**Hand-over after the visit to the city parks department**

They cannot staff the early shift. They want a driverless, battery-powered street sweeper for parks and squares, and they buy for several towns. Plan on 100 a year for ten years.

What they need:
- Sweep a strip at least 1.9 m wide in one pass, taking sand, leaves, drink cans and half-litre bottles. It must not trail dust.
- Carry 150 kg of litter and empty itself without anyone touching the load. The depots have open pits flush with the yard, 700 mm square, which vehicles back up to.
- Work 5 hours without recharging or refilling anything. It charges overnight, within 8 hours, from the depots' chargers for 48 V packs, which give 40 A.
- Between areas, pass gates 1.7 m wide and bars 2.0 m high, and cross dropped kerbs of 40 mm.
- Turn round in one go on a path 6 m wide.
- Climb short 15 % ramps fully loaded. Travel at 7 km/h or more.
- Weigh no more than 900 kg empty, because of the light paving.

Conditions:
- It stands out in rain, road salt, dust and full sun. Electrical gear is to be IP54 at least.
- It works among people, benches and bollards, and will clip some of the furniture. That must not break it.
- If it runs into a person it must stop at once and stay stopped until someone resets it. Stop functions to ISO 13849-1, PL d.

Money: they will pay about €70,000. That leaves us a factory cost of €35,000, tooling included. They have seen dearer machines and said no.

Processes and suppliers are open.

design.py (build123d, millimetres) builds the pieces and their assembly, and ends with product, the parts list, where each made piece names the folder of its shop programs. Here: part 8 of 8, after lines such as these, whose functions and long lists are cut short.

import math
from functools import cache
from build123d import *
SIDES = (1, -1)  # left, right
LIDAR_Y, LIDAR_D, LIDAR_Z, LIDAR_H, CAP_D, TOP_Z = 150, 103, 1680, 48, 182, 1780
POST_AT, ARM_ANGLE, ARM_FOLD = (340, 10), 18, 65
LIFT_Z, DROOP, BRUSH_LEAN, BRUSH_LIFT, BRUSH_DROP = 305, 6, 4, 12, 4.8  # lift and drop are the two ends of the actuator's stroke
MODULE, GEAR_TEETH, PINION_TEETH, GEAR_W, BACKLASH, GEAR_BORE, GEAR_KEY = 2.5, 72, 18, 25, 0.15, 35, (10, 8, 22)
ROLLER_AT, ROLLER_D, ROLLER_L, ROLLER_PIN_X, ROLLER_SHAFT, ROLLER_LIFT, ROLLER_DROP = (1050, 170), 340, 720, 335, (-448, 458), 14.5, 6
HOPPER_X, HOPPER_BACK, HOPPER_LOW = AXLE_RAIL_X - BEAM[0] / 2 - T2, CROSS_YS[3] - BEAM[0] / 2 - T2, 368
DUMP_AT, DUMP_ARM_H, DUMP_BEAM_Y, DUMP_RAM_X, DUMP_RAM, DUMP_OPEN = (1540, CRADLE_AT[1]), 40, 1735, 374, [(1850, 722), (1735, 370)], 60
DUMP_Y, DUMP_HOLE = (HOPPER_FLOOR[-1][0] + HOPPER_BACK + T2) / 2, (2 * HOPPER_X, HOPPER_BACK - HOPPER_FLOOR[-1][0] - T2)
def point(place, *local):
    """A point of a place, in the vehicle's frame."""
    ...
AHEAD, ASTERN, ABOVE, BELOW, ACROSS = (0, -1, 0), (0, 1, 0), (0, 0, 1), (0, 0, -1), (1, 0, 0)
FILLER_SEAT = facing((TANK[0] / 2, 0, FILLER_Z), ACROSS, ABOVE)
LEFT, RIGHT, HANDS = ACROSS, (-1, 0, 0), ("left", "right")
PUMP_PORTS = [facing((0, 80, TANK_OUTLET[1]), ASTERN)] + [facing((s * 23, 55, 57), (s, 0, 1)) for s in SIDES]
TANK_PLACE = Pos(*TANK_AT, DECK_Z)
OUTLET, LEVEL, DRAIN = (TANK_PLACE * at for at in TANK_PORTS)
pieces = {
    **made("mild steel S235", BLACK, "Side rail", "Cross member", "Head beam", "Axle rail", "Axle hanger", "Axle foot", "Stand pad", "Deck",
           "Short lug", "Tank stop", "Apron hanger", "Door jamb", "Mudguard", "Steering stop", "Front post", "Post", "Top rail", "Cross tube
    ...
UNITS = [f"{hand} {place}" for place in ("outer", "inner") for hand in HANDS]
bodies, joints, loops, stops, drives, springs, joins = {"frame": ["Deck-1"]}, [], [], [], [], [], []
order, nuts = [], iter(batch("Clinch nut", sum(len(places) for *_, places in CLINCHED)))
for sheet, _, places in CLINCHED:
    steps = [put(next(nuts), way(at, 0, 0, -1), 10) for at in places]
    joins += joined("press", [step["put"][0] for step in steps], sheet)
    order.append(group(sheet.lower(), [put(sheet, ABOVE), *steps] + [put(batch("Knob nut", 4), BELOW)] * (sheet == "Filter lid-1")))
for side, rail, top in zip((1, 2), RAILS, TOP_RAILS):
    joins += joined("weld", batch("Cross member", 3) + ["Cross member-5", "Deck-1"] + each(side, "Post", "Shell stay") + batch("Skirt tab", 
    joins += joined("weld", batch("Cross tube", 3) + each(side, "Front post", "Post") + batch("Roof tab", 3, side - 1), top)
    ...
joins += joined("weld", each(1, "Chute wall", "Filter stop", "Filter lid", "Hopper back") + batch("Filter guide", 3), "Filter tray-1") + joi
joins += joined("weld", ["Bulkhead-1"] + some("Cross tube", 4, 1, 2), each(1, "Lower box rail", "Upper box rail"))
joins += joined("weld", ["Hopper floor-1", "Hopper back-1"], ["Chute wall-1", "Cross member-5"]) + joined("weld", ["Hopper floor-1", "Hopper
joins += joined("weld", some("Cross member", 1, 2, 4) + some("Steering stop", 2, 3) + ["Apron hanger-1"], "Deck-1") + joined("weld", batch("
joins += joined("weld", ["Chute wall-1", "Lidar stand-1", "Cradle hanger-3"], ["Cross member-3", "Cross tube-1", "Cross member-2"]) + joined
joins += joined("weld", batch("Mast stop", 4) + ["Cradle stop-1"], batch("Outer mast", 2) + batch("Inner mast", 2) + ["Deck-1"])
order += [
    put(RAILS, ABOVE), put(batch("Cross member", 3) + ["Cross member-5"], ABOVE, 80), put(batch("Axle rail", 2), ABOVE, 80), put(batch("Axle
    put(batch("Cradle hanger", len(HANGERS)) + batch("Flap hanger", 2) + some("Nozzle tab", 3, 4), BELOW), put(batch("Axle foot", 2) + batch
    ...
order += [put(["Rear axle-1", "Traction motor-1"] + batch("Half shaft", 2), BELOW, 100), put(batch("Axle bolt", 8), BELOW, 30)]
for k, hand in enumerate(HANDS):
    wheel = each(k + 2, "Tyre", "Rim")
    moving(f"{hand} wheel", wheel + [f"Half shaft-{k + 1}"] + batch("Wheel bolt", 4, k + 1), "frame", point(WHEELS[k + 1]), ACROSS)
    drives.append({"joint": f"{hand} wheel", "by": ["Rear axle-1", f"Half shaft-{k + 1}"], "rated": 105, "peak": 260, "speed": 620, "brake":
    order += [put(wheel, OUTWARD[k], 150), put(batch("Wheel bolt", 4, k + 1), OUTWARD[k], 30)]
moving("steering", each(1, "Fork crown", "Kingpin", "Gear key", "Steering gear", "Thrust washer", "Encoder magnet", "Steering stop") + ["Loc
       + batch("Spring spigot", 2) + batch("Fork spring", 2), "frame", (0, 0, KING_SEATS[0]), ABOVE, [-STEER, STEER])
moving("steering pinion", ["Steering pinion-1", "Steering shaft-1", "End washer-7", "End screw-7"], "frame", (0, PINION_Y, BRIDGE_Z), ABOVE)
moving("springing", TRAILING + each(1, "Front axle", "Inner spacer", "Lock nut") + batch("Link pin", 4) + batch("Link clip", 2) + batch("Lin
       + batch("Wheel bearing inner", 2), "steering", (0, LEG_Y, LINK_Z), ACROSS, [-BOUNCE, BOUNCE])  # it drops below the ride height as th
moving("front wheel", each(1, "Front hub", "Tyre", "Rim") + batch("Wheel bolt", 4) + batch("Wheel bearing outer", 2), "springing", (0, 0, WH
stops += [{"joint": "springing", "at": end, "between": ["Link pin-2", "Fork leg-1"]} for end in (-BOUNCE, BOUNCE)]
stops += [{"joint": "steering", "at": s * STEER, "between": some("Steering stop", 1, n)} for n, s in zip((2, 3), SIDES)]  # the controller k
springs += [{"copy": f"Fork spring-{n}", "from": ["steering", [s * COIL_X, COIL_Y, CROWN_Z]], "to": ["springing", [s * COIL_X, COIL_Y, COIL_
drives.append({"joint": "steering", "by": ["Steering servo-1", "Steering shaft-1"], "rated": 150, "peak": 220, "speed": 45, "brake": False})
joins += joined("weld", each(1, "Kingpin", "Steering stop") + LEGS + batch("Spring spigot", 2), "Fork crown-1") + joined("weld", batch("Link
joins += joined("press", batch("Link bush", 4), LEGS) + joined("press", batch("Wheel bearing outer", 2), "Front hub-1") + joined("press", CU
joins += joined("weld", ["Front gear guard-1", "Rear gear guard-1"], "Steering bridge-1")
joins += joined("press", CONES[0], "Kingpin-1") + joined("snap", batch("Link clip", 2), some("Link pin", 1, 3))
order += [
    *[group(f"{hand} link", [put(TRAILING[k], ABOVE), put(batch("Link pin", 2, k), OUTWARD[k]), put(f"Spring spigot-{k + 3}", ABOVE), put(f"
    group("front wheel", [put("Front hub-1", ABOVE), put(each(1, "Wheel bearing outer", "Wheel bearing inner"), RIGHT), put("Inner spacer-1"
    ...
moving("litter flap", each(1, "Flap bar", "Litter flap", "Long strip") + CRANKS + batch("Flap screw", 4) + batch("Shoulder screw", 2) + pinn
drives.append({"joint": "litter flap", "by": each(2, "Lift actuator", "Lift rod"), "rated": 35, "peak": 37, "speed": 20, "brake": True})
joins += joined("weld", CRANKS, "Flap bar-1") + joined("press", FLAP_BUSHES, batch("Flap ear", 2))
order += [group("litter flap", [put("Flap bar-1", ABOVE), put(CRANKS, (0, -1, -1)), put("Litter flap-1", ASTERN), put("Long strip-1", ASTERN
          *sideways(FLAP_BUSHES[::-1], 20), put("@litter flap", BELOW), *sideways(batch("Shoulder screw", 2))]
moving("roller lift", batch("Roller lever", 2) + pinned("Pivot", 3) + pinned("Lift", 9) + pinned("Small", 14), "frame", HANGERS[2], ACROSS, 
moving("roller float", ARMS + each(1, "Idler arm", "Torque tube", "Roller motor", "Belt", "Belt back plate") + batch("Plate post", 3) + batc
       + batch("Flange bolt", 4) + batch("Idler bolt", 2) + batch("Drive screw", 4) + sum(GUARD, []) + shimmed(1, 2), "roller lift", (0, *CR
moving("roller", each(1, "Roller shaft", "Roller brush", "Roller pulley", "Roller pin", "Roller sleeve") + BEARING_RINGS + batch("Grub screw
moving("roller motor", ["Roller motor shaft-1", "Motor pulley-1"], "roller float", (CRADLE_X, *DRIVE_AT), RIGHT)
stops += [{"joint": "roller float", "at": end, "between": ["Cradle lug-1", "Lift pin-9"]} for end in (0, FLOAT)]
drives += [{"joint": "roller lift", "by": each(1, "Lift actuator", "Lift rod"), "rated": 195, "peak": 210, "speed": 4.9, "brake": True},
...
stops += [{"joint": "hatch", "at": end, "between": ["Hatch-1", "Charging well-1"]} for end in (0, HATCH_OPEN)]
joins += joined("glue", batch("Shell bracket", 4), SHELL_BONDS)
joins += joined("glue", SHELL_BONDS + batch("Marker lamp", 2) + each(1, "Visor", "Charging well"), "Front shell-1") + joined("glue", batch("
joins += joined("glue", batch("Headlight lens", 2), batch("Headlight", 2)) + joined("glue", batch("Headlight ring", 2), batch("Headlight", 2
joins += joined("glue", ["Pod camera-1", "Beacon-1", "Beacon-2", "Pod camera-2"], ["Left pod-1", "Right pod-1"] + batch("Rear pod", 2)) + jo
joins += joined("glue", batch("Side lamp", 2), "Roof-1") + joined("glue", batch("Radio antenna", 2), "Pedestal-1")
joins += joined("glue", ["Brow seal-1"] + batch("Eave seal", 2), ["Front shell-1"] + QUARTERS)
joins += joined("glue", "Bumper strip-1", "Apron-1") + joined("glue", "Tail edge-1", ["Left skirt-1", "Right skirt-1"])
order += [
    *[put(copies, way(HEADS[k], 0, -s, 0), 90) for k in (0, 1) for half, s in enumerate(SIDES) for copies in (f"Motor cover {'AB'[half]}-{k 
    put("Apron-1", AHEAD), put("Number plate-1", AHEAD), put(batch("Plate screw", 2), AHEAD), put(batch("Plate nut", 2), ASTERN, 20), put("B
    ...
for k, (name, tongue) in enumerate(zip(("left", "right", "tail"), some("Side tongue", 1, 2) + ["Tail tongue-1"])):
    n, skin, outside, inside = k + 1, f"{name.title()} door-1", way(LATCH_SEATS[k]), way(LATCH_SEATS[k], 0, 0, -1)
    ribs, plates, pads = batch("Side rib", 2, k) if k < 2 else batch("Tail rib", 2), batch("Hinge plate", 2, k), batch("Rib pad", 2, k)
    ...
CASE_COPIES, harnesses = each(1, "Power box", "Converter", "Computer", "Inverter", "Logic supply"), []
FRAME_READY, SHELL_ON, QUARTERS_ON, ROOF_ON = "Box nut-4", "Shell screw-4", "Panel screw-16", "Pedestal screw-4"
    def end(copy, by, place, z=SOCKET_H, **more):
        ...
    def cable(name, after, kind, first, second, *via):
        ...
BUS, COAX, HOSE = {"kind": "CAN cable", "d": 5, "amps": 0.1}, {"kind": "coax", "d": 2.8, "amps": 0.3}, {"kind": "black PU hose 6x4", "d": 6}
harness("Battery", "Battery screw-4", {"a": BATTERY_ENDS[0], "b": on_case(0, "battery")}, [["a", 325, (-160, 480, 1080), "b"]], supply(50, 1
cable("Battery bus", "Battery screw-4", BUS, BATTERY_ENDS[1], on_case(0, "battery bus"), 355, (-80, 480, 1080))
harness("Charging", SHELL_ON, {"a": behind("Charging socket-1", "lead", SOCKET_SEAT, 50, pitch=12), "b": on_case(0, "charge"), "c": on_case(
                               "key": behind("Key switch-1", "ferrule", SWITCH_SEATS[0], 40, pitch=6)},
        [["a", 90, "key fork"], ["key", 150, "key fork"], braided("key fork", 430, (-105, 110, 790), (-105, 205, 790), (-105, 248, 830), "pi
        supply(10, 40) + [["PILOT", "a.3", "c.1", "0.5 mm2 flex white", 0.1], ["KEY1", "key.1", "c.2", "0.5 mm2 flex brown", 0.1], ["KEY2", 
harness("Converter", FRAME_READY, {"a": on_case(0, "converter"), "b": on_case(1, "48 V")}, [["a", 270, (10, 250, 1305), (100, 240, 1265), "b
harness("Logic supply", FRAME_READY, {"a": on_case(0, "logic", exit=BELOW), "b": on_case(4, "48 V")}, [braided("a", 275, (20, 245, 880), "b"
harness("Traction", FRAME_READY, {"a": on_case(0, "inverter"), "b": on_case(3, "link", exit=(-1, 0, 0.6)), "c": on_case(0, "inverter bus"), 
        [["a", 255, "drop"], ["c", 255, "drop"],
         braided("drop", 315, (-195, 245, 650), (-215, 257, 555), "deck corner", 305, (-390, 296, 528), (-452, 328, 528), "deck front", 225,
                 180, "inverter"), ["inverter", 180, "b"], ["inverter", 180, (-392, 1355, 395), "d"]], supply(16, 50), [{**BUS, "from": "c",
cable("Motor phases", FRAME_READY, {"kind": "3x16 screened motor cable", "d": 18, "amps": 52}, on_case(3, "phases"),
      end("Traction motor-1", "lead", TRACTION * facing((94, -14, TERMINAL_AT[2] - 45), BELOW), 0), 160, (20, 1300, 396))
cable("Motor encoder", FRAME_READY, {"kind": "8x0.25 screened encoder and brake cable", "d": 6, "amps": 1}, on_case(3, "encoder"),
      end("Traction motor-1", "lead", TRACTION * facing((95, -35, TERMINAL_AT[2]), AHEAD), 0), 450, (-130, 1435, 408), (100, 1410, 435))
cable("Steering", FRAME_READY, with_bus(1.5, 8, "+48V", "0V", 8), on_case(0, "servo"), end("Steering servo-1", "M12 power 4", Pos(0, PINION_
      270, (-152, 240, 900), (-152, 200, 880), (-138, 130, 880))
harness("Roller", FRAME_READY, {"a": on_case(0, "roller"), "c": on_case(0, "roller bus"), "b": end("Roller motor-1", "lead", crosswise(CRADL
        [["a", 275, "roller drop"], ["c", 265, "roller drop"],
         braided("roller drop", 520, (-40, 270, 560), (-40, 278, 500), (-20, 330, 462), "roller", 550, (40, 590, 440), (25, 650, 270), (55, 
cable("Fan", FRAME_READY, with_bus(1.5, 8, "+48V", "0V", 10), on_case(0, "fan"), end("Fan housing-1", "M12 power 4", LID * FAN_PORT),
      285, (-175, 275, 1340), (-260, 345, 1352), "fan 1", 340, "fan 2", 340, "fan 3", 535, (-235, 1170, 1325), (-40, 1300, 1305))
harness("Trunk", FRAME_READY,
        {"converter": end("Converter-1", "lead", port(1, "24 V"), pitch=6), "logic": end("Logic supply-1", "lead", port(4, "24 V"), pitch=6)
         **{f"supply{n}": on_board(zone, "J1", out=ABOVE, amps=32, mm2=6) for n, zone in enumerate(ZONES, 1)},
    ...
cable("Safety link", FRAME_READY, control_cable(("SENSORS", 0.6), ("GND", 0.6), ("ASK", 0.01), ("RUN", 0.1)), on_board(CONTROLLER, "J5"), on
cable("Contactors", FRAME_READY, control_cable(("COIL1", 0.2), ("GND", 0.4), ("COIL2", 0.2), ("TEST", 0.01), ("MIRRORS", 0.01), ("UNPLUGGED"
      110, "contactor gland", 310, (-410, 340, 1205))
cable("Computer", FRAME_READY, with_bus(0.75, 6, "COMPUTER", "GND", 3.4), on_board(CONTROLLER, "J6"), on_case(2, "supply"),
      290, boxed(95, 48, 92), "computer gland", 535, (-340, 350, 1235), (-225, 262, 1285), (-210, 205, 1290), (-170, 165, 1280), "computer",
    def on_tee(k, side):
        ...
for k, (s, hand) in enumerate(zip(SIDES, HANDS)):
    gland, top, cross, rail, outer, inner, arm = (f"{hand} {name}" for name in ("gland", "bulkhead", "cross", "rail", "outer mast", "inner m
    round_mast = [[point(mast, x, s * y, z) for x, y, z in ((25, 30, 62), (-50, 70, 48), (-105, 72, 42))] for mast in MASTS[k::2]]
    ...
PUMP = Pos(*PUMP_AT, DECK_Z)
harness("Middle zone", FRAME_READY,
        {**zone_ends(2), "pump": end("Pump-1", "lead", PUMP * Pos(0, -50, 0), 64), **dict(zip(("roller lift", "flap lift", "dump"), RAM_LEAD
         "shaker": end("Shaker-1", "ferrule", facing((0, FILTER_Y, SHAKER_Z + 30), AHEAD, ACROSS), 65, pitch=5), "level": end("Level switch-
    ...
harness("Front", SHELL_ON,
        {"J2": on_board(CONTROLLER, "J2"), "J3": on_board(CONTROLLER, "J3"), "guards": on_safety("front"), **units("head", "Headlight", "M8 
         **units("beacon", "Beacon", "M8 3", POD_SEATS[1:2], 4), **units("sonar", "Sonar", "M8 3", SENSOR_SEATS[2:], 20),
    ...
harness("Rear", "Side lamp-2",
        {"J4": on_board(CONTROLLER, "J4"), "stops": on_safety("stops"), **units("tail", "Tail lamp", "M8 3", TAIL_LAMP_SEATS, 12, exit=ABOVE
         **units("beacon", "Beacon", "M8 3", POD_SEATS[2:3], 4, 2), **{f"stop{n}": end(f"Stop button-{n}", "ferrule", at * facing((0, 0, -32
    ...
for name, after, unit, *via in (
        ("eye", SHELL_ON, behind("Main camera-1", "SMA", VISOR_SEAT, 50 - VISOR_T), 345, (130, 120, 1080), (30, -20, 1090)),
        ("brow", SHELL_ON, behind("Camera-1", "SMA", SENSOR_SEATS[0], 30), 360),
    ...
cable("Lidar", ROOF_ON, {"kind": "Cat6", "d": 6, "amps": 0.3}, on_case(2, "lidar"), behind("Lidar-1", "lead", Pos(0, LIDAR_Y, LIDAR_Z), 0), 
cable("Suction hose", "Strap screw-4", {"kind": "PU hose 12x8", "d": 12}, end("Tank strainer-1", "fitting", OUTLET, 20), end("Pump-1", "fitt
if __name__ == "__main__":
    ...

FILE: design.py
    for k, (s, via) in enumerate(zip(SIDES, ((210, (275, 148, 585)), (145, (145, 182, 598), "left hose", 150, "right hose", 355, (-240, 185, 580))))):
        cable(f"{HANDS[k].title()} spray hose", FRAME_READY, HOSE, end("Pump-1", "fitting", PUMP * PUMP_PORTS[k + 1]), on_tee(k, -s), *via, (s * 288, 160, 515), (s * 305, 175, 484))

    def sweeping(turns):
        return {**{f"{unit} brush": 360 * turns for unit in UNITS}, "roller": 720 * turns, "fan": 1440 * turns}

    RAISED = {"roller lift": ROLLER_LIFT, **{f"{unit} lift": BRUSH_LIFT for unit in UNITS[:2]}, **{f"{hand} swing": ARM_FOLD for hand in HANDS}}
    INNER_RAISED = {f"{unit} lift": BRUSH_LIFT for unit in UNITS[2:]}

    product = {
        "name": "Driverless street sweeper",
        "yearly": 100,
        "pieces": pieces,
        "bodies": bodies,
        "joins": joins,
        "joints": joints,
        "stops": stops,
        "loops": loops,
        "couples": [{"follows": "steering pinion", "drive": "steering", "ratio": -GEAR_TEETH / PINION_TEETH, "between": ["Steering pinion-1", "Steering gear-1"]},
                    {"follows": "roller motor", "drive": "roller", "between": ["Motor pulley-1", "Roller pulley-1"], "belt": "Belt-1"}],
        "springs": springs,
        "drives": drives,
        "rolls": {"along": AHEAD, "wheels": [["front wheel", "Tyre-1"], ["left wheel", "Tyre-2"], ["right wheel", "Tyre-3"]]},
        "tools": [{"on": "Dump door-1", "at": [0, DUMP_Y, HOPPER_LOW], "payload_kg": 150}],
        "carries": [{"on": ["Dump door-1", "Hopper floor-1"], "newtons": 1500}],
        "harnesses": harnesses,
        "order": order,
        "show": [{"light": True, "seconds": 0.3},
                 {"move": {"roll": 600, **sweeping(2)}, "seconds": 2, "steady": True},
                 {"move": {"steering": 40, "litter flap": 90, **sweeping(3)}, "seconds": 1, "steady": True},
                 {"move": {"steering": -40, "litter flap": 0, **RAISED}, "seconds": 1.5},
                 {"move": {**INNER_RAISED, "dump door": DUMP_OPEN}, "seconds": 1},
                 {"move": {**dict.fromkeys(INNER_RAISED, 0), "dump door": 0}, "seconds": 1},
                 {"move": {"steering": 0, **dict.fromkeys(RAISED, 0), **sweeping(4)}, "seconds": 1.5}],
        # The flow is that through the tank; from there the pump and the hoses feed the nozzles
        "spec": {"size": [2200, None, TOP_Z], "grams": 680000, "volts": 51.2, "watts": 2300, "ip": 54, "run_hours": 5,
                 "flows": [{"of": "water", "bar": 0.06, "in": point(TANK_PLACE * FILLER_SEAT), "out": list(point(OUTLET, 0, 0, 15)), "bore": 5}]},
    }
